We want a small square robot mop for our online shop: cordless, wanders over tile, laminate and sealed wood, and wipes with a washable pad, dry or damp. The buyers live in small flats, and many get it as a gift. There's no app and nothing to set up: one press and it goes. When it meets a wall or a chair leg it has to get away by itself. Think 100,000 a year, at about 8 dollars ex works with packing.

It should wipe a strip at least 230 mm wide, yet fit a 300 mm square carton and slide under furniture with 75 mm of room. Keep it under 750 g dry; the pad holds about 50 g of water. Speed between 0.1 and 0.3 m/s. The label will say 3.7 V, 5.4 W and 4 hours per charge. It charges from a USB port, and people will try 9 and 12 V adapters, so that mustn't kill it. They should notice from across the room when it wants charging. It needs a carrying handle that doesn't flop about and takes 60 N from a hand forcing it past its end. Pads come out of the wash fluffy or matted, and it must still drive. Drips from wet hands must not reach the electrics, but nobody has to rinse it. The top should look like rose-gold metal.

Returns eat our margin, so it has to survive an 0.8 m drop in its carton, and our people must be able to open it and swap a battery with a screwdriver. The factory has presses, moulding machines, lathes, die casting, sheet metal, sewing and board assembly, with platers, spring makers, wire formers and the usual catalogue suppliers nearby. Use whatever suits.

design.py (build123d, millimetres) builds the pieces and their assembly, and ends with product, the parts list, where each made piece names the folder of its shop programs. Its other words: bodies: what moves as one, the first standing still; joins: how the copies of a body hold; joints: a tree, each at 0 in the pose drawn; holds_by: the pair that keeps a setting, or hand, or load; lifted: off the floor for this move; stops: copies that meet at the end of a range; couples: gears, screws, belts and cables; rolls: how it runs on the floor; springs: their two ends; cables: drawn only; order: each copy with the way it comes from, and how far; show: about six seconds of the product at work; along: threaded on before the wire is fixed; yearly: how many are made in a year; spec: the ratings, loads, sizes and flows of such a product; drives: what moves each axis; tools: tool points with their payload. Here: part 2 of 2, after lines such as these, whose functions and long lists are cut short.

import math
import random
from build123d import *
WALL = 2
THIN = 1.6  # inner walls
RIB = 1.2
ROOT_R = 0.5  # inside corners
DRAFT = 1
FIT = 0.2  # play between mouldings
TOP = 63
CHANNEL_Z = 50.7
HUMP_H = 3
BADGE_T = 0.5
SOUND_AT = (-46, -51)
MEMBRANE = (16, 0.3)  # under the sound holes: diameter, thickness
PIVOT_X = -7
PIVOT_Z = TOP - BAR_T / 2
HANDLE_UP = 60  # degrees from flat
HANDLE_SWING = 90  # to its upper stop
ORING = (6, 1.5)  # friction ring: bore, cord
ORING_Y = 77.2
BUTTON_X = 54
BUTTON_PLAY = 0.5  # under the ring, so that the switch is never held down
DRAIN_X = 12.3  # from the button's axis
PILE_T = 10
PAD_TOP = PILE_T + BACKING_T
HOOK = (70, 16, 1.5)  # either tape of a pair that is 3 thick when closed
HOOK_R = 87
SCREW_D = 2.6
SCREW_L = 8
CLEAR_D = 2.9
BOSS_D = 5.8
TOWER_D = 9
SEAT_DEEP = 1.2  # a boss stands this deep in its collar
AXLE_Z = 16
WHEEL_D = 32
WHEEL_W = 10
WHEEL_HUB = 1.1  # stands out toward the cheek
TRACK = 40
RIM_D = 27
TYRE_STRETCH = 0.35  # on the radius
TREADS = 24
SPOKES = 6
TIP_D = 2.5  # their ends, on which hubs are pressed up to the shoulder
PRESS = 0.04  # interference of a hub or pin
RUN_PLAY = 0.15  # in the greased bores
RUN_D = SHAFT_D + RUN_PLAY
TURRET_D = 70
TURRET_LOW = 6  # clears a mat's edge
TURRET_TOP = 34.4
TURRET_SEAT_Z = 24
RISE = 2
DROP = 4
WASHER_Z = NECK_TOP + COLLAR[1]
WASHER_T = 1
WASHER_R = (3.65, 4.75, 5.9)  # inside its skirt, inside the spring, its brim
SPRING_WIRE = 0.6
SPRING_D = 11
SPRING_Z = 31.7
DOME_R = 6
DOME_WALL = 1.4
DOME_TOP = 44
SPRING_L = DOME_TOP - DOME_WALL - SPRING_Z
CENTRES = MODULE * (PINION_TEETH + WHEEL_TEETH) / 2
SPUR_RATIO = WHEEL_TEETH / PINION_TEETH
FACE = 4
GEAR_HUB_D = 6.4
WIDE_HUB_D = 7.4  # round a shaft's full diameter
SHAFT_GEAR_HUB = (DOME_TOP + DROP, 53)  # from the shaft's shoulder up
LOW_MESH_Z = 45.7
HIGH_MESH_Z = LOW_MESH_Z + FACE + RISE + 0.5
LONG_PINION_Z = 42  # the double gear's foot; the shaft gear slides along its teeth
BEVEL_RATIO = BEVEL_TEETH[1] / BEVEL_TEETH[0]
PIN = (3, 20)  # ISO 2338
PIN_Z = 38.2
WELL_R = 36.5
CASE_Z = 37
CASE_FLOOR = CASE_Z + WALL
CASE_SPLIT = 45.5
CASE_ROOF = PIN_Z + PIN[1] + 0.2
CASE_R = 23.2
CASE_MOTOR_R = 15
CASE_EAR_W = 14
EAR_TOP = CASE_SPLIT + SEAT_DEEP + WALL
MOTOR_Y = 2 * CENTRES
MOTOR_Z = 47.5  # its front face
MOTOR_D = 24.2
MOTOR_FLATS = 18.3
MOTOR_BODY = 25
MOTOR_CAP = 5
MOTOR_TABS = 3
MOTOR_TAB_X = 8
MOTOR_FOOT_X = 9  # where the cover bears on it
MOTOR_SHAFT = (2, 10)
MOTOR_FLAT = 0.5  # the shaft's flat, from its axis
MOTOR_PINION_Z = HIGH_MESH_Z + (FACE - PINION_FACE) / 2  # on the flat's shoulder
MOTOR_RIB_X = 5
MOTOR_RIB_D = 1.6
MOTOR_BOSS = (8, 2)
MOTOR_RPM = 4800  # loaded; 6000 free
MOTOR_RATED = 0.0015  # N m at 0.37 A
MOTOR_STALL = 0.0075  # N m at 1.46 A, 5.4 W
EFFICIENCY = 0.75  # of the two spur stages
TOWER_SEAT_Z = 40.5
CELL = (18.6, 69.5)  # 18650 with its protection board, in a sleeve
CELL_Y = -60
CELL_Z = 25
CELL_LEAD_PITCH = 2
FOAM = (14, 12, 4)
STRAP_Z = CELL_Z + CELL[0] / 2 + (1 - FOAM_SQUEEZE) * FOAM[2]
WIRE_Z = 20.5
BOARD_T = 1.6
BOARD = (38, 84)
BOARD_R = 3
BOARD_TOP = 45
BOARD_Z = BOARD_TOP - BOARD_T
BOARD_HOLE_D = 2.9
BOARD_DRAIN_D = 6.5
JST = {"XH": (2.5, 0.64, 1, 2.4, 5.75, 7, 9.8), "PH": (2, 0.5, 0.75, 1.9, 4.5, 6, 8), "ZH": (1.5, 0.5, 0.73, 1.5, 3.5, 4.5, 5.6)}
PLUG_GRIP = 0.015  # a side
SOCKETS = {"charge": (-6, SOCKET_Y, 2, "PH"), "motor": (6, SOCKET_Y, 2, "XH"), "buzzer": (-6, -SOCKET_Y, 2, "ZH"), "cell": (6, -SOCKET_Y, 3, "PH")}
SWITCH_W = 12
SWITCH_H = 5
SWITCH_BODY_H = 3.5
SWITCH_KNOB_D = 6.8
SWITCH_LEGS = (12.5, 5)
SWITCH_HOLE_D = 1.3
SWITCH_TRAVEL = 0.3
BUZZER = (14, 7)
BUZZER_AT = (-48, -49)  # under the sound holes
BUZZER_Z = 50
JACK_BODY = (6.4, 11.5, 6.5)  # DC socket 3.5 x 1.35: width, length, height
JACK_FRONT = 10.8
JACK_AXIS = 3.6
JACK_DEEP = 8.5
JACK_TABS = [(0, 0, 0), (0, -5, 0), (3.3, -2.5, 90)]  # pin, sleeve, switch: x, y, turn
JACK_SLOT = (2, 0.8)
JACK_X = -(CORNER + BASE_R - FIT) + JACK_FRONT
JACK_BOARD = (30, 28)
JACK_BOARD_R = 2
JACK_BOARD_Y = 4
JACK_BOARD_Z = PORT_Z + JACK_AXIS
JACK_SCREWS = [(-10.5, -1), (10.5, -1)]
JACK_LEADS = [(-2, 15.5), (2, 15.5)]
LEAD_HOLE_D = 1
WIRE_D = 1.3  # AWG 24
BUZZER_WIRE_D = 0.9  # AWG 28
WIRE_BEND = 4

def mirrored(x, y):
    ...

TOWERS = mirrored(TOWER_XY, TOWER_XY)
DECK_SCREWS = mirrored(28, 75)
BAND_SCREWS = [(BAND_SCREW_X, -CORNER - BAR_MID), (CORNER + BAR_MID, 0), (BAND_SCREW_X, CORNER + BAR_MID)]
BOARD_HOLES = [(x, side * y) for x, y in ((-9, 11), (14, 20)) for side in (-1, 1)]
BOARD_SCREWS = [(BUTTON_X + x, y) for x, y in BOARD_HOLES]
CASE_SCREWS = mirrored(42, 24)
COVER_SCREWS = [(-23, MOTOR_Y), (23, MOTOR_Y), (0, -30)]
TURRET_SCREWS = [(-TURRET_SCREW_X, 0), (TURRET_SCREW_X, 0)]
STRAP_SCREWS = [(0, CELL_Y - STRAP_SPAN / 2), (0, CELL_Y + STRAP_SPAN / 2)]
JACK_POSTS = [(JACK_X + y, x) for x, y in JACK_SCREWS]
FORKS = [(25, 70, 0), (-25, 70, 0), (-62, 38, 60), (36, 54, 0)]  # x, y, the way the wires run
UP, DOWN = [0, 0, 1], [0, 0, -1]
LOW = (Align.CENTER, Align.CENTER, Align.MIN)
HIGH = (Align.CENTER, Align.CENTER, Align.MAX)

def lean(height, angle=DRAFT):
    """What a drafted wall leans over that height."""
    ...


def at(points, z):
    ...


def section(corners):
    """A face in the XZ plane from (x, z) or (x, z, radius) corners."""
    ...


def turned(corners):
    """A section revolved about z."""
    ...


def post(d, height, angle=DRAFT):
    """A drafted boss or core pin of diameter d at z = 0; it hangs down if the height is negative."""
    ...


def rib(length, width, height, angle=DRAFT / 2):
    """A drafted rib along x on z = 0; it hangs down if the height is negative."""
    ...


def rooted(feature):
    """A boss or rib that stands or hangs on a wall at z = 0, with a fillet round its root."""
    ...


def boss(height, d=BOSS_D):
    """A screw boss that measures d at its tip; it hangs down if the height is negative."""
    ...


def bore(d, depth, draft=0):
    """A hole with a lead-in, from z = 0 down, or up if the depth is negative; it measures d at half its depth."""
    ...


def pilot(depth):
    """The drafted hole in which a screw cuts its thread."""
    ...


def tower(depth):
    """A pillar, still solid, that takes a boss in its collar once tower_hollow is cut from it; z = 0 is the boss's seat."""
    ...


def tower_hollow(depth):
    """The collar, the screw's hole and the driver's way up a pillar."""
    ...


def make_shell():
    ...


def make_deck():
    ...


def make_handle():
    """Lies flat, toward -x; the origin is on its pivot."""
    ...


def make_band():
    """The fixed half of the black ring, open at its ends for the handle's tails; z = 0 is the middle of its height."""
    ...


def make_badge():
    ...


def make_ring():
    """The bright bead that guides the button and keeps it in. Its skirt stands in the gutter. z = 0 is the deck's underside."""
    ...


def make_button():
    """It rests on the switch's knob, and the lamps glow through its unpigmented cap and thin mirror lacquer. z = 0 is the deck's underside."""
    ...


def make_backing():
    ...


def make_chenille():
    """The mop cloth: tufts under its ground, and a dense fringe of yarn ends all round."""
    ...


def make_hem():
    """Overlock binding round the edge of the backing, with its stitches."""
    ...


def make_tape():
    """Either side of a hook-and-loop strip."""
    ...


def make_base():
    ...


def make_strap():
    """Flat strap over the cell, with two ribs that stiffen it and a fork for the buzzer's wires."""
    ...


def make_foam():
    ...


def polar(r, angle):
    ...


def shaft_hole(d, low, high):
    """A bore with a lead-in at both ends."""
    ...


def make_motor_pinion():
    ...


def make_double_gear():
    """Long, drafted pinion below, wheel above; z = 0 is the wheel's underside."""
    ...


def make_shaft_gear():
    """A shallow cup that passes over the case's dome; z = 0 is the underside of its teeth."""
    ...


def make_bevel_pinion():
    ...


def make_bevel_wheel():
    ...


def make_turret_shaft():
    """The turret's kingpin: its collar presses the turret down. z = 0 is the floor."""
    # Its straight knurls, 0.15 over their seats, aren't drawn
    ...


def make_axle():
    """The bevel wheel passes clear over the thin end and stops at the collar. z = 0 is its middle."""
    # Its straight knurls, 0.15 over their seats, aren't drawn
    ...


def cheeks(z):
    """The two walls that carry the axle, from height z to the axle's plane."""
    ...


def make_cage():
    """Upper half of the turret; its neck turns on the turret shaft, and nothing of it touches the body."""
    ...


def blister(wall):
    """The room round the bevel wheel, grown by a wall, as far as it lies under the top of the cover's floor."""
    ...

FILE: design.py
def make_turret_cover():
    """Lower half of the turret; the wheels stand out through its floor, and reach any step before the blister between them does."""
    r, floor = TURRET_D / 2, TURRET_LOW + THIN
    r_low, slot = r - lean(AXLE_Z - TURRET_LOW), 2 * math.sqrt((WHEEL_D / 2 + 0.8) ** 2 - (AXLE_Z - floor) ** 2)
    with BuildPart() as cover:
        revolve(section([(r, AXLE_Z), (r_low, TURRET_LOW, 3), (0, TURRET_LOW), (0, floor), (r_low - THIN, floor, 3 - THIN), (r - THIN, AXLE_Z)]), Axis.Z)
        with BuildPart(mode=Mode.PRIVATE) as room:
            revolve(section([(r - 0.8, AXLE_Z), (r_low - 0.8, floor - 0.8, 2.2), (0, floor - 0.8), (0, AXLE_Z)]), Axis.Z)
            add(cheeks(floor), mode=Mode.INTERSECT)
        add(room.part)
        with Locations((0, 0, AXLE_Z)):
            Cylinder(RUN_D / 2, TRACK, rotation=(90, 0, 0), mode=Mode.SUBTRACT)
        add(blister(RIB))
        add(blister(0), mode=Mode.SUBTRACT)
        with BuildSketch(Plane.XY.offset(TURRET_LOW)):
            with Locations((0, -TRACK / 2), (0, TRACK / 2)):
                RectangleRounded(slot, WHEEL_W + 1.6, 0.8)
        extrude(amount=THIN, mode=Mode.SUBTRACT)
        with Locations(*at(TURRET_SCREWS, TURRET_SEAT_Z)):
            add(tower(TURRET_SEAT_Z - floor))
            add(tower_hollow(TURRET_SEAT_Z - TURRET_LOW), mode=Mode.SUBTRACT)
    return cover.part


def rim_seat(r):
    """The rim's face from one side to the other, with the ridge that keeps the tyre on."""
    half = WHEEL_W / 2
    return [(r - lean(half), -half), (r, -1.8), (r + 0.5, -1), (r + 0.55, 0), (r + 0.5, 1), (r, 1.8), (r - lean(half), half)]


def make_wheel():
    """Spoked wheel; z = 0 is its middle, and the hub stands out toward the cheek at -z."""
    half, inner, hub = WHEEL_W / 2, RIM_D / 2 - THIN, GEAR_HUB_D / 2
    with BuildPart() as wheel:
        revolve(section([*rim_seat(RIM_D / 2), (inner + lean(half), half), (inner, THIN / 2, ROOT_R), (hub, THIN / 2, ROOT_R), (hub - lean(half), half), (0, half),
                         (0, -half - WHEEL_HUB), (hub - lean(half + WHEEL_HUB), -half - WHEEL_HUB), (hub, -THIN / 2, ROOT_R), (inner, -THIN / 2, ROOT_R), (inner + lean(half), -half)]), Axis.Z)
        with PolarLocations((inner + hub) / 2, SPOKES):
            add(rib(inner - hub + 1, RIB, half - 1))
            add(rib(inner - hub + 1, RIB, 1 - half))
        add(shaft_hole(TIP_D - PRESS, -half - WHEEL_HUB, half), mode=Mode.SUBTRACT)
    return wheel.part


def make_tyre():
    """Its bore is smaller than the rim, over which it is stretched."""
    r, half = WHEEL_D / 2, WHEEL_W / 2
    with BuildPart() as tyre:
        revolve(section([*rim_seat(RIM_D / 2 - TYRE_STRETCH), (r - lean(half, 0.6), half, 0.5), (r, 0), (r - lean(half, 0.6), -half, 0.5)]), Axis.Z)
        # Cross grooves of the tread
        with Locations((0, 0, -half), Location((0, 0, half), (180, 0, 0))):
            with PolarLocations(r, TREADS, 180 / TREADS):
                add(rib(1.4, 1.3, half, 0.6), mode=Mode.SUBTRACT)
    return tyre.part


def make_washer():
    """Hat-shaped thrust washer: the spring stands on its brim, and its crown bears on the shaft's collar, at z = 0."""
    inner, outer, brim = WASHER_R
    seat = SPRING_Z - WASHER_Z
    with BuildPart() as washer:
        revolve(section([(RUN_D / 2, 0), (RUN_D / 2, WASHER_T), (outer - lean(WASHER_T - seat), WASHER_T, 0.8), (outer, seat, 0.2), (brim, seat), (brim, seat - WASHER_T),
                         (inner + lean(WASHER_T - seat), seat - WASHER_T), (inner, 0, 0.3)]), Axis.Z)
    return washer.part


def make_spring():
    with BuildPart() as spring:
        with BuildSketch():
            Circle(SPRING_D / 2)
            Circle(SPRING_D / 2 - SPRING_WIRE, mode=Mode.SUBTRACT)
        extrude(amount=SPRING_L)
    return spring.part


# ---------------------------------------------------------------- gearbox

def case_outline(grow, z):
    """The room round the two wheels and the motor's pinion."""
    big, small = CASE_R + grow, CASE_MOTOR_R + grow
    slant = math.asin((big - small) / CENTRES)
    (ax, ay), (bx, by) = polar(big, slant), polar(small, slant)
    with BuildSketch(Plane.XY.offset(z)) as outline:
        with BuildLine():
            ThreePointArc((-big, 0), (0, -big), (big, 0))
            ThreePointArc((bx, MOTOR_Y + by), (0, MOTOR_Y + small), (-bx, MOTOR_Y + by))
            for side in (-1, 1):
                Line((side * big, 0), (side * big, CENTRES))
                RadiusArc((side * big, CENTRES), (side * ax, CENTRES + ay), -side * big)
                Line((side * ax, CENTRES + ay), (side * bx, MOTOR_Y + by))
        make_face()
    return outline.sketch


def can_outline(grow, z):
    """The motor's section: a circle with two flats."""
    with BuildSketch(Plane.XY.offset(z)) as outline:
        Circle(MOTOR_D / 2 + grow)
        Rectangle(2 * MOTOR_D, MOTOR_FLATS + 2 * grow, mode=Mode.INTERSECT)
    return outline.sketch


def make_gear_case():
    """Lower half of the gearbox: lid of the well, seat of the spring, bearing of the shaft and pocket of the motor."""
    seat = MOTOR_Z - MOTOR_BODY
    slack = 0.05 + lean(CASE_FLOOR - seat, 0.6)
    with BuildPart() as case:
        with BuildSketch(Plane.XY.offset(CASE_Z)):
            Circle(WELL_R + THIN)
            add(case_outline(WALL + 0.5, 0))
            for x, y in CASE_SCREWS:
                with Locations((0.8 * x, 0.8 * y)):
                    SlotCenterToCenter(0.4 * math.hypot(x, y), CASE_EAR_W, rotation=math.degrees(math.atan2(y, x)))
            with Locations((0, MOTOR_Y)):
                SlotCenterToCenter(2 * COVER_SCREWS[1][0], TOWER_D)
        extrude(amount=WALL, taper=DRAFT)
        # Wall
        with BuildPart():
            extrude(case_outline(THIN + lean(CASE_SPLIT - CASE_FLOOR), CASE_FLOOR), CASE_SPLIT - CASE_FLOOR, taper=DRAFT)
            with BuildPart(mode=Mode.SUBTRACT) as room:
                extrude(case_outline(0, CASE_SPLIT), CASE_FLOOR - CASE_SPLIT, taper=DRAFT)
                fillet(room.faces().sort_by(Axis.Z)[0].edges(), ROOT_R)
        # Spigot in the well
        revolve(section([(WELL_R - THIN, CASE_Z), (WELL_R - FIT, CASE_Z), (WELL_R - FIT, CASE_Z - 1), (WELL_R - 0.6, CASE_Z - 1.4), (WELL_R - THIN, CASE_Z - 1.4)]), Axis.Z)
        # Pocket of the motor, open for its terminals
        extrude(Pos(0, MOTOR_Y) * can_outline(slack + THIN, CASE_Z), seat - THIN - CASE_Z, taper=0.6)
        extrude(Pos(0, MOTOR_Y) * can_outline(slack, CASE_FLOOR), seat - CASE_FLOOR, taper=0.6, mode=Mode.SUBTRACT)
        with BuildSketch(Plane.XY.offset(seat)):
            with Locations((0, MOTOR_Y)):
                RectangleRounded(2 * MOTOR_TAB_X + 4, MOTOR_BOSS[0] + 1, 2)
        extrude(amount=-THIN, mode=Mode.SUBTRACT)
        # Crush ribs on the can's flats keep the pinion in mesh
        r, high = MOTOR_RIB_D / 2, CASE_FLOOR - seat
        with Locations(*[(x, MOTOR_Y + y, seat) for x, y in mirrored(MOTOR_RIB_X, MOTOR_FLATS / 2 + r - PRESS)]):
            add(turned([(0, 0), (r, 0), (r, high - 1.5), (r / 2, high), (0, high)]))
        # Dome over the spring, with the shaft's lower bearing, whose ends stop the turret's travel
        ceiling, foot, hub = SPRING_Z + SPRING_L, WASHER_Z + WASHER_T + RISE, WIDE_HUB_D / 2
        with Locations((0, 0, CASE_FLOOR)):
            add(boss(DOME_TOP - CASE_FLOOR, 2 * (DOME_R + DOME_WALL)))
        revolve(section([(0, CASE_Z), (DOME_R + 0.6, CASE_Z), (DOME_R + lean(ceiling - CASE_Z), CASE_Z + 0.5), (DOME_R, ceiling, 0.3),
                         (hub + 0.1, ceiling, ROOT_R), (hub, foot), (0, foot)]), Axis.Z, mode=Mode.SUBTRACT)
        add(shaft_hole(RUN_D, foot, DOME_TOP), mode=Mode.SUBTRACT)
        # Seat of the gear's pin
        pin_seat = LONG_PINION_Z - 0.1
        with Locations((0, CENTRES, CASE_FLOOR)):
            add(rooted(post(GEAR_HUB_D + 0.4, pin_seat - CASE_FLOOR)))
        with Locations((0, CENTRES, pin_seat)):
            add(bore(PIN[0] - PRESS, pin_seat - PIN_Z), mode=Mode.SUBTRACT)
        # Bosses for the cover, holes for the base
        boss_h = CASE_SPLIT + SEAT_DEEP - CASE_FLOOR
        with Locations(*at(COVER_SCREWS, CASE_FLOOR)):
            add(boss(boss_h))
            with Locations((0, 0, boss_h)):
                add(pilot(boss_h), mode=Mode.SUBTRACT)
        with Locations(*at(CASE_SCREWS, CASE_Z)):
            Cylinder(CLEAR_D / 2, WALL, align=LOW, mode=Mode.SUBTRACT)
    return case.part


def make_gear_cover():
    """Upper half of the gearbox: it holds the pin and the shaft at their tops, and the motor down."""
    with BuildPart() as cover:
        extrude(case_outline(THIN, CASE_SPLIT), CASE_ROOF + THIN - CASE_SPLIT, taper=DRAFT)
        fillet(cover.faces().sort_by(Axis.Z)[-1].edges(), 2)
        # Ears, which sit on the case's bosses
        with BuildSketch(Plane.XY.offset(CASE_SPLIT)):
            with Locations((0, MOTOR_Y)):
                SlotCenterToCenter(2 * COVER_SCREWS[1][0], TOWER_D)
            with Locations((0, COVER_SCREWS[2][1] / 2)):
                SlotCenterToCenter(-COVER_SCREWS[2][1], TOWER_D, rotation=90)
        extrude(amount=EAR_TOP - CASE_SPLIT, taper=DRAFT)
        with BuildPart(mode=Mode.SUBTRACT) as room:
            extrude(case_outline(0, CASE_SPLIT), CASE_ROOF - CASE_SPLIT, taper=DRAFT)
            fillet(room.faces().sort_by(Axis.Z)[-1].edges(), ROOT_R)
        with Locations(*at(COVER_SCREWS, CASE_SPLIT)):
            add(bore(BOSS_D + FIT, -SEAT_DEEP), mode=Mode.SUBTRACT)
            Cylinder(CLEAR_D / 2, EAR_TOP - CASE_SPLIT, align=LOW, mode=Mode.SUBTRACT)
        # Upper bearing of the shaft, seat of the pin
        for y, foot, top, d in ((0, SHAFT_GEAR_HUB[1] + RISE + 0.4, CASE_ROOF + THIN, TIP_D + RUN_PLAY), (CENTRES, HIGH_MESH_Z + FACE + 0.3, CASE_ROOF, PIN[0] + 0.1)):
            with Locations((0, y, CASE_ROOF)):
                add(rooted(post(GEAR_HUB_D, foot - CASE_ROOF)))
            with Locations((0, y, foot)):
                add(bore(d, foot - top), mode=Mode.SUBTRACT)
        # Feet on the motor's face
        with Locations((-MOTOR_FOOT_X, MOTOR_Y, CASE_ROOF), (MOTOR_FOOT_X, MOTOR_Y, CASE_ROOF)):
            add(rooted(rib(THIN, 7, MOTOR_Z - CASE_ROOF)))
    return cover.part


# ---------------------------------------------------------------- boards

def socket_pins(x, y, poles, series):
    return [(x + JST[series][0] * (k - (poles - 1) / 2), y) for k in range(poles)]


def make_main_board():
    """The origin lies under the switch."""
    with BuildPart() as board:
        with BuildSketch():
            RectangleRounded(*BOARD, BOARD_R)
            with Locations(*BOARD_HOLES):
                Circle(BOARD_HOLE_D / 2, mode=Mode.SUBTRACT)
            with GridLocations(*SWITCH_LEGS, 2, 2):
                Circle(SWITCH_HOLE_D / 2, mode=Mode.SUBTRACT)
            with Locations((DRAIN_X, 0)):
                Circle(BOARD_DRAIN_D / 2, mode=Mode.SUBTRACT)
            for x, y, poles, series in SOCKETS.values():
                with Locations(*socket_pins(x, y, poles, series)):
                    Circle(JST[series][2] / 2, mode=Mode.SUBTRACT)
        extrude(amount=BOARD_T)
    return board.part


def make_jack_board():
    """The origin lies under the socket's centre terminal."""
    with BuildPart() as board:
        with BuildSketch():
            with Locations((0, JACK_BOARD_Y)):
                RectangleRounded(*JACK_BOARD, JACK_BOARD_R)
            with Locations(*JACK_SCREWS):
                Circle(BOARD_HOLE_D / 2, mode=Mode.SUBTRACT)
            with Locations(*JACK_LEADS):
                Circle(LEAD_HOLE_D / 2, mode=Mode.SUBTRACT)
            for x, y, turn in JACK_TABS:
                with Locations((x, y)):
                    SlotOverall(*JACK_SLOT, rotation=turn, mode=Mode.SUBTRACT)
        extrude(amount=BOARD_T)
    return board.part


# ---------------------------------------------------------------- bought parts

def make_screw():
    r, head = SCREW_D / 2, 2.45
    with BuildPart() as screw:
        revolve(section([(0, -SCREW_L), (0.25, -SCREW_L), (r, 2.1 - SCREW_L), (r, 0), (head, 0), (head, 1.2), (1.65, 2.15), (0, 2.15)]), Axis.Z)
        with Locations((0, 0, 2.15)):
            Box(2.6, 0.6, 1.3, align=HIGH, mode=Mode.SUBTRACT)
            Box(0.6, 2.6, 1.3, align=HIGH, mode=Mode.SUBTRACT)
    return screw.part


def make_pin():
    with BuildPart() as pin:
        Cylinder(PIN[0] / 2, PIN[1], align=LOW)
        chamfer(pin.edges().filter_by(GeomType.CIRCLE), 0.3)
    return pin.part


def make_oring():
    with BuildPart() as ring:
        Torus((ORING[0] + ORING[1]) / 2, ORING[1] / 2)
    return ring.part


def make_motor():
    """z = 0 is the can's front face."""
    with BuildPart() as motor:
        extrude(can_outline(0, 0), MOTOR_CAP - MOTOR_BODY)
        fillet(motor.faces().sort_by(Axis.Z)[-1].edges(), 0.9)
        extrude(can_outline(-0.5, MOTOR_CAP - MOTOR_BODY), -MOTOR_CAP)
        Cylinder(MOTOR_BOSS[0] / 2, MOTOR_BOSS[1], align=LOW)
        Cylinder(MOTOR_SHAFT[0] / 2 + 0.02, 2 * MOTOR_BOSS[1] + 2, mode=Mode.SUBTRACT)
        with Locations((0, 0, -MOTOR_BODY)):
            Cylinder(MOTOR_BOSS[0] / 2, MOTOR_TABS / 2, align=HIGH)
            with Locations((-MOTOR_TAB_X, 0), (MOTOR_TAB_X, 0)):
                Box(0.4, 2.4, MOTOR_TABS, align=HIGH)
    return motor.part


def make_motor_shaft():
    inside = MOTOR_BOSS[1] + 0.9
    with BuildPart() as shaft:
        with Locations((0, 0, -inside)):
            Cylinder(MOTOR_SHAFT[0] / 2, MOTOR_SHAFT[1] + inside, align=LOW)
        chamfer(shaft.edges().group_by(Axis.Z)[-1], 0.2)
        with Locations((MOTOR_FLAT, 0, MOTOR_PINION_Z - MOTOR_Z)):
            Box(MOTOR_SHAFT[0], MOTOR_SHAFT[0], MOTOR_SHAFT[1], align=(Align.MIN, Align.CENTER, Align.MIN), mode=Mode.SUBTRACT)
    return shaft.part


def make_cell():
    with BuildPart() as cell:
        Cylinder(CELL[0] / 2, CELL[1])
        fillet(cell.edges().filter_by(GeomType.CIRCLE), 0.8)
    return cell.part


def make_buzzer():
    """z = 0 is its face."""
    with BuildPart() as buzzer:
        Cylinder(BUZZER[0] / 2, BUZZER[1], align=HIGH)
        chamfer(buzzer.edges().filter_by(GeomType.CIRCLE), 0.3)
        Cylinder(1, 1.5, align=HIGH, mode=Mode.SUBTRACT)
    return buzzer.part


def make_membrane():
    """z = 0 is its glued face."""
    with BuildPart() as membrane:
        Cylinder(MEMBRANE[0] / 2, MEMBRANE[1], align=HIGH)
    return membrane.part


def make_switch():
    side, pin = SWITCH_W / 2, SWITCH_LEGS[0] / 2
    with BuildPart() as switch:
        Box(SWITCH_W, SWITCH_W, SWITCH_BODY_H, align=LOW)
        with Locations((0, 0, SWITCH_BODY_H)):
            Cylinder(SWITCH_KNOB_D / 2 + 0.1, 0.8 + SWITCH_TRAVEL, align=HIGH, mode=Mode.SUBTRACT)
            with GridLocations(1.5 * side, 1.5 * side, 2, 2):
                Cylinder(0.8, 0.2, align=LOW)
        with Locations((0, 0, 1.3)):
            with GridLocations(*SWITCH_LEGS, 2, 2):
                Box(0.3, 1, 4.8, align=HIGH)
            with GridLocations(0, SWITCH_LEGS[1], 1, 2):
                Box(2 * pin, 1, 0.3, align=HIGH)
    return switch.part


def make_switch_knob():
    with BuildPart() as knob:
        with Locations((0, 0, SWITCH_H)):
            Cylinder(SWITCH_KNOB_D / 2, SWITCH_H - SWITCH_BODY_H + 0.8, align=HIGH)
        chamfer(knob.faces().sort_by(Axis.Z)[-1].edges(), 0.15)
    return knob.part


def make_jack():
    """DC socket for a 3.5 x 1.35 plug, which enters from -y; z = 0 is the board."""
    wide, long, high = JACK_BODY
    with BuildPart() as jack:
        with Locations((0, -JACK_FRONT, 0)):
            Box(wide, 2.5, high, align=(Align.CENTER, Align.MIN, Align.MIN))
            Box(wide, long, JACK_AXIS, align=(Align.CENTER, Align.MIN, Align.MIN))
        with Locations(Location((0, -JACK_FRONT, JACK_AXIS), (-90, 0, 0))):
            Cylinder(2.6, long, align=LOW)
            Cylinder(1.95, JACK_DEEP, align=LOW, mode=Mode.SUBTRACT)
            with Locations((0, 0, 1)):
                Cylinder(0.65, JACK_DEEP, align=LOW)
        for x, y, turn in JACK_TABS:
            with Locations(Location((x, y, 1), (0, 0, turn))):
                Box(1.6, 0.3, 4, align=HIGH)
    return jack.part


def plug_outline(poles, series, grow):
    """The nose of a JST plug with its key, on the header's floor."""
    pitch, _, _, beyond, width, _, _ = JST[series]
    with BuildSketch(Plane.XY.offset(1.2)) as outline:
        Rectangle(pitch * poles + beyond - 1.1 + 2 * grow, width - 1.2 + 2 * grow)
        Rectangle(pitch * (poles - 1.2) + 2 * grow, width / 2, align=(Align.CENTER, Align.MIN))
    return outline.sketch


def socket(name):
    """Upright JST header; z = 0 is the board."""
    _, _, poles, series = SOCKETS[name]
    pitch, pin, _, beyond, width, height, _ = JST[series]
    with BuildPart() as header:
        Box(pitch * poles + beyond, width, height, align=LOW)
        extrude(plug_outline(poles, series, 0), height, mode=Mode.SUBTRACT)
        with Locations(*at(socket_pins(0, 0, poles, series), height - 1)):
            Box(pin, pin, height + 2.4, align=HIGH)
    return header.part


def plug(name):
    """JST housing with its crimped contacts, as it sits in the header."""
    _, _, poles, series = SOCKETS[name]
    pitch, pin, _, beyond, width, height, mated = JST[series]
    with BuildPart() as housing:
        extrude(plug_outline(poles, series, PLUG_GRIP), height - 1.2)
        with Locations((0, 0, height)):
            Box(pitch * poles + beyond - 0.1, width, mated - height, align=LOW)
        with Locations(*socket_pins(0, 0, poles, series)):
            Box(pin, pin, height - 0.5, align=LOW, mode=Mode.SUBTRACT)
    return housing.part


def make_lead_socket():
    return socket("charge")


def make_motor_socket():
    return socket("motor")


def make_buzzer_socket():
    return socket("buzzer")


def make_cell_socket():
    return socket("cell")


def make_lead_plug():
    return plug("charge")


def make_motor_plug():
    return plug("motor")


def make_buzzer_plug():
    return plug("buzzer")


def make_cell_plug():
    return plug("cell")


# ---------------------------------------------------------------- assembly

def upward(places, z):
    """Screws that are driven from below."""
    return [Location((x, y, z), (180, 0, 0)) for x, y in places]


def downward(places, z):
    return [Location((x, y, z)) for x, y in places]


def on_board(name):
    x, y, _, _ = SOCKETS[name]
    return Location((BUTTON_X + x, y, BOARD_TOP))


if __name__ == "__main__":
    screw, tape, oring, wheel, tyre = make_screw(), make_tape(), make_oring(), make_wheel(), make_tyre()
    pivot = Location((PIVOT_X, 0, PIVOT_Z), (0, HANDLE_UP, 0))
    jack_board = Plane((JACK_X, 0, JACK_BOARD_Z + BOARD_T), x_dir=(0, 1, 0), z_dir=(0, 0, -1)).location
    wheels = [Location((0, side * TRACK / 2, AXLE_Z), (-90 * side, 0, 0)) for side in (-1, 1)]
    assembly = Compound(children=[
        Location() * make_base(),  # Base-1
        Location() * make_shell(),  # Shell-1
        Location() * make_deck(),  # Deck-1
        Location((0, 0, PIVOT_Z)) * make_band(),  # Band-1
        pivot * make_handle(),  # Handle-1
        *[pivot * Location((0, y, 0), (90, 0, 0)) * oring for y in (-ORING_Y, ORING_Y)],  # Friction ring
        Location((0, 0, TOP + HUMP_H - BADGE_T / 2)) * make_badge(),  # Badge-1
        Location((*SOUND_AT, TOP - WALL)) * make_membrane(),  # Sound membrane-1
        Location((BUTTON_X, 0, TOP - WALL)) * make_ring(),  # Button ring-1
        Location((BUTTON_X, 0, TOP - WALL)) * make_button(),  # Button-1
        Location() * make_chenille(),  # Pad chenille-1
        Location((0, 0, PILE_T)) * make_backing(),  # Pad backing-1
        Location() * make_hem(),  # Pad hem-1
        *[Rot(0, 0, 90 * k) * Location((0, HOOK_R, PAD_TOP)) * tape for k in range(4)],  # Loop tape
        *[Rot(0, 0, 90 * k) * Location((0, HOOK_R, PAD_TOP + HOOK[2])) * tape for k in range(4)],  # Hook tape
        Location() * make_gear_case(),  # Gear case-1
        Location() * make_gear_cover(),  # Gear cover-1
        Location((0, MOTOR_Y, MOTOR_Z)) * make_motor(),  # Motor-1
        Location((0, MOTOR_Y, MOTOR_Z), (0, 0, 90)) * make_motor_shaft(),  # Motor shaft-1
        Location((0, MOTOR_Y, MOTOR_PINION_Z), (0, 0, 90)) * make_motor_pinion(),  # Motor pinion-1
        Location((0, CENTRES, PIN_Z)) * make_pin(),  # Gear pin-1
        Location((0, CENTRES, HIGH_MESH_Z), (0, 0, 90)) * make_double_gear(),  # Double gear-1
        Location((0, 0, LOW_MESH_Z), (0, 0, 90)) * make_shaft_gear(),  # Shaft gear-1
        Location() * make_turret_shaft(),  # Turret shaft-1
        Location((0, 0, AXLE_Z)) * make_bevel_pinion(),  # Bevel pinion-1
        Location() * make_cage(),  # Turret cage-1
        Location() * make_turret_cover(),  # Turret cover-1
        Location((0, 0, WASHER_Z)) * make_washer(),  # Thrust washer-1
        Location((0, 0, SPRING_Z)) * make_spring(),  # Turret spring-1
        Location((0, 0, AXLE_Z), (-90, 0, 0)) * make_axle(),  # Axle-1
        Location((0, 0, AXLE_Z), (90, 0, 0)) * make_bevel_wheel(),  # Bevel wheel-1
        *[place * wheel for place in wheels],  # Wheel
        *[place * tyre for place in wheels],  # Tyre
        Location((0, CELL_Y, CELL_Z), (0, 90, 0)) * make_cell(),  # Cell-1
        Location((0, CELL_Y, STRAP_Z - FOAM[2])) * make_foam(),  # Cell foam-1
        Location((0, CELL_Y, STRAP_Z)) * make_strap(),  # Cell strap-1
        Location((BUTTON_X, 0, BOARD_Z)) * make_main_board(),  # Main board-1
        Location((BUTTON_X, 0, BOARD_TOP)) * make_switch(),  # Switch-1
        Location((BUTTON_X, 0, BOARD_TOP)) * make_switch_knob(),  # Switch knob-1
        on_board("charge") * make_lead_socket(),  # Lead socket-1
        on_board("charge") * make_lead_plug(),  # Lead plug-1
        on_board("motor") * make_motor_socket(),  # Motor socket-1
        on_board("motor") * make_motor_plug(),  # Motor plug-1
        on_board("buzzer") * make_buzzer_socket(),  # Buzzer socket-1
        on_board("buzzer") * make_buzzer_plug(),  # Buzzer plug-1
        on_board("cell") * make_cell_socket(),  # Cell socket-1
        on_board("cell") * make_cell_plug(),  # Cell plug-1
        Location((*BUZZER_AT, BUZZER_Z + BUZZER[1])) * make_buzzer(),  # Buzzer-1
        jack_board * make_jack_board(),  # Charging board-1
        jack_board * Location((0, 0, BOARD_T)) * make_jack(),  # Charging socket-1
        *[place * screw for place in upward(TOWERS, TOWER_SEAT_Z - WALL)],  # Shell screw
        *[place * screw for place in upward(DECK_SCREWS, CHANNEL_Z - WALL)],  # Deck screw
        *[place * screw for place in upward(BAND_SCREWS, CHANNEL_Z - WALL)],  # Band screw
        *[place * screw for place in downward(BOARD_SCREWS, BOARD_TOP) + downward(JACK_POSTS, JACK_BOARD_Z + BOARD_T)],  # Board screw
        *[place * screw for place in upward(TURRET_SCREWS, TURRET_SEAT_Z - WALL)],  # Turret screw
        *[place * screw for place in downward(CASE_SCREWS, CASE_FLOOR) + downward(COVER_SCREWS, EAR_TOP)],  # Gearbox screw
        *[place * screw for place in downward(STRAP_SCREWS, STRAP_Z + WALL)],  # Strap screw
    ])


def copies(name, first, last=None):
    return [f"{name}-{k}" for k in range(first, (last or first) + 1)]


def made(name, material, finish, **more):
    return {name: {"folder": name.lower().replace(" ", "_"), "material": material, "finish": finish, **more}}


def leads(colours, start, way, run, ends, end_way, d=WIRE_D):
    """Wires side by side from a plug on the main board, over the board's end and through the points of run (place, direction), to their terminals."""
    x, y, poles, series = SOCKETS[start]
    top, out = BOARD_TOP + JST[series][-1], math.copysign(1, y)
    cables = []
    for k, (colour, pin, end) in enumerate(zip(colours, socket_pins(BUTTON_X + x, y, poles, series), ends)):
        aside = way * d * (k - (poles - 1) / 2)
        through = [["body", [*pin, top], UP], ["body", [pin[0], y + out * WIRE_BEND, top + WIRE_BEND], [0, out, 0]]]
        for (px, py, pz), (dx, dy, dz) in run:
            level = math.hypot(dx, dy)
            through.append(["body", [px - aside * dy / level, py + aside * dx / level, pz], [dx, dy, dz]])
        cables.append({"d": d, "finish": colour + " plastic", "through": through + [["body", list(end), end_way]]})
    return cables


def through_fork(k):
    x, y, turn = FORKS[k]
    return (x, y, WIRE_Z), (*polar(-1, math.radians(turn)), 0)


ROSE_GOLD = "#e39a86 chrome"
PAD_BLUE = "#0b4fc4 fabric"
NYLON = "#e8e0c8 plastic"
RATIO = SPUR_RATIO * SPUR_RATIO
RUN = 520 * BEVEL_RATIO  # degrees of the turret shaft in a second of running
TAB_Z = MOTOR_Z - MOTOR_BODY - MOTOR_TABS
PLUGGED = ("Lead", "Motor", "Buzzer", "Cell")

product = {
    "name": "Square floor-mopping robot",
    "yearly": 100000,
    "pieces": {
        **made("Base", "ABS", "black plastic"),
        **made("Shell", "ABS", ROSE_GOLD),
        **made("Deck", "ABS", ROSE_GOLD),
        **made("Band", "ABS", "black plastic"),
        **made("Handle", "ABS", "black plastic"),
        **made("Badge", "PC", "black plastic"),
        **made("Button ring", "ABS", "chrome"),
        **made("Button", "ABS", ROSE_GOLD),
        **made("Pad backing", "fabric", PAD_BLUE),
        **made("Gear case", "acetal (POM)", "white plastic"),
        **made("Gear cover", "acetal (POM)", "white plastic"),
        **made("Motor pinion", "acetal (POM)", "white plastic"),
        **made("Double gear", "PA6", NYLON),
        **made("Shaft gear", "acetal (POM)", "white plastic"),
        **made("Turret shaft", "stainless steel 304", "stainless steel"),
        **made("Bevel pinion", "PA6", NYLON),
        **made("Turret cage", "acetal (POM)", "black plastic"),
        **made("Turret cover", "ABS", "black plastic"),
        **made("Thrust washer", "acetal (POM)", "white plastic"),
        **made("Turret spring", "stainless steel 304", "stainless steel"),
        **made("Axle", "stainless steel 304", "stainless steel"),
        **made("Bevel wheel", "acetal (POM)", "white plastic"),
        **made("Wheel", "ABS", "white plastic"),
        **made("Tyre", "TPE", "dark grey rubber"),
        **made("Cell foam", "foam", "black foam"),
        **made("Cell strap", "ABS", "black plastic"),
        **made("Main board", "FR4", "green plastic"),
        **made("Charging board", "FR4", "green plastic"),
        # Sold by the metre, and cut with the backing. Drawn as it lies, its soft pile pressed to 10 mm by a ninth of the weight
        "Pad chenille": {"bought": "microfibre chenille mop cloth, 12 mm pile, 550 g/m2", "material": "fabric", "finish": PAD_BLUE, "grams": 28},
        "Pad hem": {"bought": "polyester overlock binding, 5 mm, by the metre", "material": "fabric", "finish": "#0a3fa0 fabric", "grams": 2},
        "Hook tape": {"bought": "hook-and-loop fastener 16 x 70: adhesive hook tape and sew-on loop tape", "material": "fabric", "finish": "black fabric", "grams": 0.5},
        "Loop tape": {"bought": "hook-and-loop fastener 16 x 70: adhesive hook tape and sew-on loop tape", "material": "fabric", "finish": "white fabric", "grams": 0.3},
        "Friction ring": {"bought": "ORING 6x1.5"},
        "Gear pin": {"bought": "ISO2338 3x20"},
        "Motor": {"bought": "small brushed DC motor 260, flat can, 2 mm D shaft, 3.7 V, 6000 rpm, 5.4 W at stall", "material": "steel", "finish": "zinc steel", "grams": 28},
        "Motor shaft": {"bought": "small brushed DC motor 260, flat can, 2 mm D shaft, 3.7 V, 6000 rpm, 5.4 W at stall", "material": "steel", "finish": "steel", "grams": 0.3},
        "Cell": {"bought": "lithium-ion cell 18650, 3.7 V 2000 mAh, with protection circuit, 10k NTC thermistor and leads", "material": "steel", "finish": "#8a6cc0 plastic", "grams": 45},
        "Switch": {"bought": "tactile switch 12 x 12 x 5, through-hole, 5.1 N", "material": "pa6", "finish": "black plastic", "grams": 0.85},
        "Switch knob": {"bought": "tactile switch 12 x 12 x 5, through-hole, 5.1 N", "material": "pom", "finish": "grey plastic", "grams": 0.13},
        "Lead socket": {"bought": "JST PH header, 2 poles, 2 A", "material": "pa6", "finish": "white plastic", "grams": 0.12},
        "Lead plug": {"bought": "JST PH plug, 2 poles, 2 A", "material": "pa6", "finish": "white plastic", "grams": 0.1},
        "Motor socket": {"bought": "JST XH header, 2 poles, 3 A", "material": "pa6", "finish": "white plastic", "grams": 0.25},
        "Motor plug": {"bought": "JST XH plug, 2 poles, 3 A", "material": "pa6", "finish": "white plastic", "grams": 0.2},
        "Buzzer socket": {"bought": "JST ZH header, 2 poles, 1 A", "material": "pa6", "finish": "white plastic", "grams": 0.07},
        "Buzzer plug": {"bought": "JST ZH plug, 2 poles, 1 A", "material": "pa6", "finish": "white plastic", "grams": 0.05},
        "Cell socket": {"bought": "JST PH header, 3 poles, 2 A", "material": "pa6", "finish": "white plastic", "grams": 0.17},
        "Cell plug": {"bought": "JST PH plug, 3 poles, 2 A", "material": "pa6", "finish": "white plastic", "grams": 0.15},
        "Buzzer": {"bought": "piezo buzzer 14 x 7, 3 V, with leads", "material": "pbt", "finish": "black plastic", "grams": 1},
        "Sound membrane": {"bought": "waterproof acoustic membrane, expanded PTFE, 16 mm, with adhesive ring", "material": "fabric", "finish": "white fabric", "grams": 0.03},
        "Charging socket": {"bought": "DC barrel socket 3.5 x 1.35, for boards, 12 V 1 A", "material": "pbt", "finish": "black plastic", "grams": 0.57},
        **{name + " screw": {"bought": "TAPPING 2.6x8"} for name in ("Deck", "Band", "Board", "Gearbox", "Strap")},
        **{name + " screw": {"bought": "TAPPING 2.6x8", "material": "stainless steel 304", "finish": "stainless steel"} for name in ("Shell", "Turret")},  # over the wet pad
    },

    "bodies": {
        "body": ["Base-1"],
        "handle": ["Handle-1", *copies("Friction ring", 1, 2)],
        "button": ["Button-1", "Switch knob-1"],
        "rotor": ["Motor shaft-1", "Motor pinion-1"],
        "double gear": ["Double gear-1"],
        "thrust washer": ["Thrust washer-1"],
        "turret shaft": ["Turret shaft-1", "Shaft gear-1", "Bevel pinion-1"],
        "turret": ["Turret cage-1", "Turret cover-1", *copies("Turret screw", 1, 2)],
        "axle": ["Axle-1", "Bevel wheel-1", *copies("Wheel", 1, 2), *copies("Tyre", 1, 2)],
    },
    "joins": [
        ["Badge-1", "Deck-1", "glue"],
        ["Sound membrane-1", "Deck-1", "glue"],
        ["Button-1", "Switch knob-1", "rests"],
        ["Button ring-1", "Deck-1", "glue"],
        ["Buzzer-1", "Base-1", "glue"],
        ["Cell foam-1", "Cell strap-1", "glue"],
        ["Pad chenille-1", "Pad backing-1", "sew"],
        ["Pad hem-1", "Pad backing-1", "sew"],
        *[[tape, "Base-1", "glue"] for tape in copies("Hook tape", 1, 4)],
        *[[tape, "Pad backing-1", "sew"] for tape in copies("Loop tape", 1, 4)],
        ["Gear pin-1", "Gear case-1", "press"],  # and shut in by the cover
        ["Motor pinion-1", "Motor shaft-1", "press"],  # the flat carries the torque
        ["Shaft gear-1", "Turret shaft-1", "press"],
        ["Bevel pinion-1", "Turret shaft-1", "press"],
        ["Bevel wheel-1", "Axle-1", "press"],
        *[[f"Wheel-{k}", "Axle-1", "press"] for k in (1, 2)],
        *[[f"Tyre-{k}", f"Wheel-{k}", "press"] for k in (1, 2)],  # stretched over the rim's ridge
        *[[part, "Main board-1", "solder"] for part in ["Switch-1", *(f"{name} socket-1" for name in PLUGGED)]],
        # The plugs are pushed in by hand, hold by a friction lock and pull out again
        *[[f"{name} plug-1", f"{name} socket-1", "press"] for name in PLUGGED],
        ["Charging socket-1", "Charging board-1", "solder"],
    ],
    "joints": [
        {"name": "handle", "type": "hinge", "on": "body", "moves": "handle", "at": [PIVOT_X, 0, PIVOT_Z], "axis": [0, 1, 0],
         "range": [-HANDLE_UP, HANDLE_SWING - HANDLE_UP], "holds_by": ["Friction ring-1", "Deck-1"]},
        {"name": "button", "type": "slide", "on": "body", "moves": "button", "at": [BUTTON_X, 0, BOARD_TOP + SWITCH_H], "axis": DOWN, "range": [-BUTTON_PLAY, SWITCH_TRAVEL]},
        # The thrust washer rides on the shaft's collar; both slide with the turret, guided by the shaft's two bearings in the gearbox.
        {"name": "suspension", "type": "slide", "on": "body", "moves": "thrust washer", "at": [0, 0, WASHER_Z], "axis": UP, "range": [-DROP, RISE], "lifted": True},
        {"name": "turret shaft", "type": "hinge", "on": "thrust washer", "moves": "turret shaft", "at": [0, 0, DOME_TOP], "axis": UP},
        # While the tyres grip, the turret keeps its heading and the shaft turns the wheels; when a wall makes them slip, it carries the turret round.
        {"name": "swivel", "type": "hinge", "on": "turret shaft", "moves": "turret", "at": [0, 0, TURRET_TOP], "axis": UP},
        {"name": "wheels", "type": "hinge", "on": "turret", "moves": "axle", "at": [0, 0, AXLE_Z], "axis": [0, 1, 0]},
        {"name": "double gear", "type": "hinge", "on": "body", "moves": "double gear", "at": [0, CENTRES, HIGH_MESH_Z], "axis": UP},
        {"name": "motor", "type": "hinge", "on": "body", "moves": "rotor", "at": [0, MOTOR_Y, MOTOR_Z], "axis": UP},
    ],
    "stops": [
        {"joint": "handle", "at": -HANDLE_UP, "between": ["Handle-1", "Shell-1"]},
        {"joint": "handle", "at": HANDLE_SWING - HANDLE_UP, "between": ["Handle-1", "Shell-1"]},
        {"joint": "button", "at": -BUTTON_PLAY, "between": ["Button-1", "Button ring-1"]},
        {"joint": "button", "at": SWITCH_TRAVEL, "between": ["Switch knob-1", "Switch-1"]},
        {"joint": "suspension", "at": -DROP, "between": ["Shaft gear-1", "Gear case-1"]},
        {"joint": "suspension", "at": RISE, "between": ["Thrust washer-1", "Gear case-1"]},
    ],
    "springs": [{"copy": "Turret spring-1", "from": ["thrust washer", [0, 0, SPRING_Z]], "to": ["body", [0, 0, SPRING_Z + SPRING_L]]}],
    "couples": [
        {"follows": "wheels", "drive": "swivel", "ratio": -1 / BEVEL_RATIO, "between": ["Bevel wheel-1", "Bevel pinion-1"]},
        {"follows": "double gear", "drive": "turret shaft", "ratio": -SPUR_RATIO, "between": ["Double gear-1", "Shaft gear-1"]},
        {"follows": "motor", "drive": "double gear", "ratio": -SPUR_RATIO, "between": ["Motor pinion-1", "Double gear-1"]},
    ],
    # One motor works the wheels and the swivel through the turret shaft: 22:1 to the shaft, 55:1 to the wheels, 0.15 m/s on the floor.
    "drives": [{"joint": "turret shaft", "by": ["Motor-1", "Motor shaft-1"], "rated": MOTOR_RATED * RATIO * EFFICIENCY,
                "peak": MOTOR_STALL * RATIO * EFFICIENCY, "speed": 6 * MOTOR_RPM / RATIO}],
    "tools": [{"on": "Pad backing-1", "at": [0, 0, PILE_T], "payload_kg": 0.05}],  # the water in a wrung-out pad
    "rolls": {"along": [1, 0, 0], "wheels": [["wheels", "Tyre-1"], ["wheels", "Tyre-2"]], "driven_by": "wheels"},
    # Supply: the cell gives 3.7 V, up to 0.3 A with a wet pad, about 0.47 A at a dry wall and 1.46 A at stall, by its three-wire lead (plus, minus, thermistor) to the main board.
    # Charging: 5 V, 0.5 A from a USB lead, through the socket's fuse, a switch that opens above 6.2 V and a wire pair to the TP4056 on the main board.
    # Motor: switched low-side by two AO3400A MOSFETs with a Schottky diode, through a wire pair; a shunt tells the controller of a stall.
    # Button: tactile switch on the main board, read by the ATtiny; a second press stops the motor. Buzzer: switched by an MMBT3904, through a wire pair.
    # All leads stay in the base and are plugged from above; none runs to the top.
    "cables": [
        *leads(["red", "black"], "charge", -1, [((48, 48, 47), (0, 1, -2)), ((43, 66, 26), (-1, 1, -1)),
                                               through_fork(0), through_fork(1), through_fork(2), ((-74, 14, 30), (-1, -2, 1))],
               [(JACK_X + y, x, JACK_BOARD_Z + BOARD_T) for x, y in JACK_LEADS], DOWN),
        *leads(["red", "black"], "motor", -1, [((60, 47, 48), (0, 1, -4)), ((55, 53, 27), (-2, 1, -3)), through_fork(3), ((22, MOTOR_Y, TAB_Z - 1.5), (-1, 0, 0))],
               [(side * MOTOR_TAB_X, MOTOR_Y + side * WIRE_D / 2, TAB_Z) for side in (1, -1)], [-1, 0, 0.5]),
        *leads(["red", "black"], "buzzer", 1, [((42, -52, 49), (-1, -1, -0.7)), ((0, CELL_Y, STRAP_Z + WALL + 2.5), (-1, 0, 0)), ((-24, -56, 48), (-2, 1, 1))],
               [(BUZZER_AT[0] + BUZZER[0] / 2, BUZZER_AT[1] + side * BUZZER_WIRE_D / 2, BUZZER_Z + BUZZER[1] - 2) for side in (1, -1)], [-1, 0, 0], BUZZER_WIRE_D),
        *leads(["red", "black", "yellow"], "cell", 1, [((60, -47, 47), (0, -1, -4)), ((58, -56, 30), (-1, -1, -2)), ((44, CELL_Y, CELL_Z), (-1, 0, 0))],
               [(CELL[1] / 2, CELL_Y + y, CELL_Z) for y in (CELL_LEAD_PITCH, 0, -CELL_LEAD_PITCH)], [-1, 0, 0]),
    ],
    "order": [
        {"put": ["Base-1"]},
        {"group": "drive", "steps": [
            {"put": ["Turret cage-1"]},
            # Each gear is pressed to its shoulder with the shaft's other end on an anvil, while the turret is still open.
            {"put": ["Turret shaft-1"], "from": UP, "travel": 16},
            {"put": ["Bevel pinion-1"], "from": DOWN, "travel": 16},
            {"put": ["Thrust washer-1"], "from": UP, "travel": 32},
            {"put": ["Turret spring-1"], "from": UP, "travel": 32},
            {"put": ["Gear case-1"], "from": UP, "travel": 44},
            {"put": ["Shaft gear-1"], "from": UP, "travel": 18},
            {"group": "axle", "steps": [
                {"put": ["Axle-1"]},
                {"put": ["Bevel wheel-1"], "from": [0, -1, 0], "travel": 26},
                *[step for k, side in ((1, -1), (2, 1)) for step in (
                    {"put": [f"Wheel-{k}"], "from": [0, side, 0], "travel": 15},
                    {"put": [f"Tyre-{k}"], "from": [0, side, 0], "travel": 15})]]},
            {"put": ["@axle"], "from": DOWN, "travel": 25},
            {"put": ["Turret cover-1"], "from": DOWN, "travel": 30},
            {"put": copies("Turret screw", 1, 2), "from": DOWN, "travel": 35},
            {"put": ["Gear pin-1"], "from": UP, "travel": 25},
            {"group": "motor", "steps": [{"put": ["Motor-1", "Motor shaft-1"]}, {"put": ["Motor pinion-1"], "from": UP, "travel": 10}]},
            {"put": ["@motor"], "from": UP, "travel": 42},
            {"put": ["Double gear-1"], "from": UP, "travel": 22},
            {"put": ["Gear cover-1"], "from": UP, "travel": 18},
            {"put": copies("Gearbox screw", 5, 7), "from": UP, "travel": 22}]},
        {"put": ["@drive"], "from": UP, "travel": 55},
        {"put": copies("Gearbox screw", 1, 4), "from": UP, "travel": 30},
        {"put": ["Cell-1"], "from": UP, "travel": 45},
        {"group": "strap", "steps": [{"put": ["Cell strap-1"]}, {"put": ["Cell foam-1"], "from": DOWN, "travel": 5}]},
        {"put": ["@strap"], "from": UP, "travel": 30},
        {"put": copies("Strap screw", 1, 2), "from": UP, "travel": 30},
        {"group": "charging board", "steps": [{"put": ["Charging board-1"]}, {"put": ["Charging socket-1"], "from": DOWN, "travel": 6}]},
        {"put": ["@charging board"], "from": UP, "travel": 45},
        {"put": copies("Board screw", 5, 6), "from": UP, "travel": 45},
        {"put": ["Buzzer-1"], "from": UP, "travel": 14},
        {"group": "main board", "steps": [
            {"put": ["Main board-1"]},
            {"put": ["Switch-1", "Switch knob-1"], "from": UP, "travel": 6},
            {"put": [f"{name} socket-1" for name in PLUGGED], "from": UP, "travel": 10}]},
        {"put": ["@main board"], "from": UP, "travel": 22},
        {"put": copies("Board screw", 1, 4), "from": UP, "travel": 26},
        {"put": ["Lead plug-1", "Motor plug-1", "Buzzer plug-1"], "from": UP, "travel": 16},
        {"put": ["Cell plug-1"], "from": UP, "travel": 16},
        {"group": "top", "steps": [
            {"put": ["Shell-1"]},
            {"group": "handle", "steps": [
                {"put": ["Handle-1"]},
                {"put": ["Friction ring-1"], "from": [0, 1, 0], "travel": 8},
                {"put": ["Friction ring-2"], "from": [0, -1, 0], "travel": 8}]},
            {"put": ["@handle"], "from": UP, "travel": 28},
            {"put": ["Band-1"], "path": [[0, 0, 15], [30, 0, 0]]},
            {"put": copies("Band screw", 1, 3), "from": DOWN, "travel": 50},
            {"group": "deck", "steps": [
                {"put": ["Deck-1"]},
                {"put": ["Badge-1"], "from": UP, "travel": 5},
                {"put": ["Sound membrane-1"], "from": DOWN, "travel": 18},
                {"put": ["Button-1"], "from": UP, "travel": 18},
                {"put": ["Button ring-1"], "from": UP, "travel": 12}]},
            {"put": ["@deck"], "path": [[0, 0, 22], [220, 0, 0]]},
            {"put": copies("Deck screw", 1, 4), "from": DOWN, "travel": 50}]},
        {"put": ["@top"], "from": UP, "travel": 55},
        {"put": copies("Shell screw", 1, 4), "from": DOWN, "travel": 52},
        {"group": "pad", "steps": [
            {"put": ["Pad backing-1"]},
            {"put": ["Pad chenille-1"], "from": DOWN, "travel": 8},
            {"put": ["Pad hem-1"], "from": UP, "travel": 15},
            {"put": copies("Loop tape", 1, 4) + copies("Hook tape", 1, 4), "from": UP, "travel": 8}]},
        {"put": ["@pad"], "from": DOWN, "travel": 20},
    ],
    "show": [
        {"move": {"handle": -HANDLE_UP}, "seconds": 1},
        {"move": {"button": SWITCH_TRAVEL}, "seconds": 0.3},
        {"move": {"button": 0}, "light": True, "seconds": 0.2},
        {"move": {"turret shaft": 1.5 * RUN, "swivel": -1.5 * RUN}, "seconds": 1.5, "steady": True},
        {"move": {"turret shaft": 1.5 * RUN + 360}, "seconds": 0.8},
        {"move": {"turret shaft": 3 * RUN + 360, "swivel": -3 * RUN}, "seconds": 1.5, "steady": True},
        {"move": {"handle": 0}, "seconds": 0.8},
    ],
    "spec": {
        "grams": 550,
        "volts": 3.7, "watts": 5.4, "run_hours": 4,
        "loads": [{"joint": "handle", "newtons": 60}],  # a hand that forces it against its stop while the other holds the body
    },
}
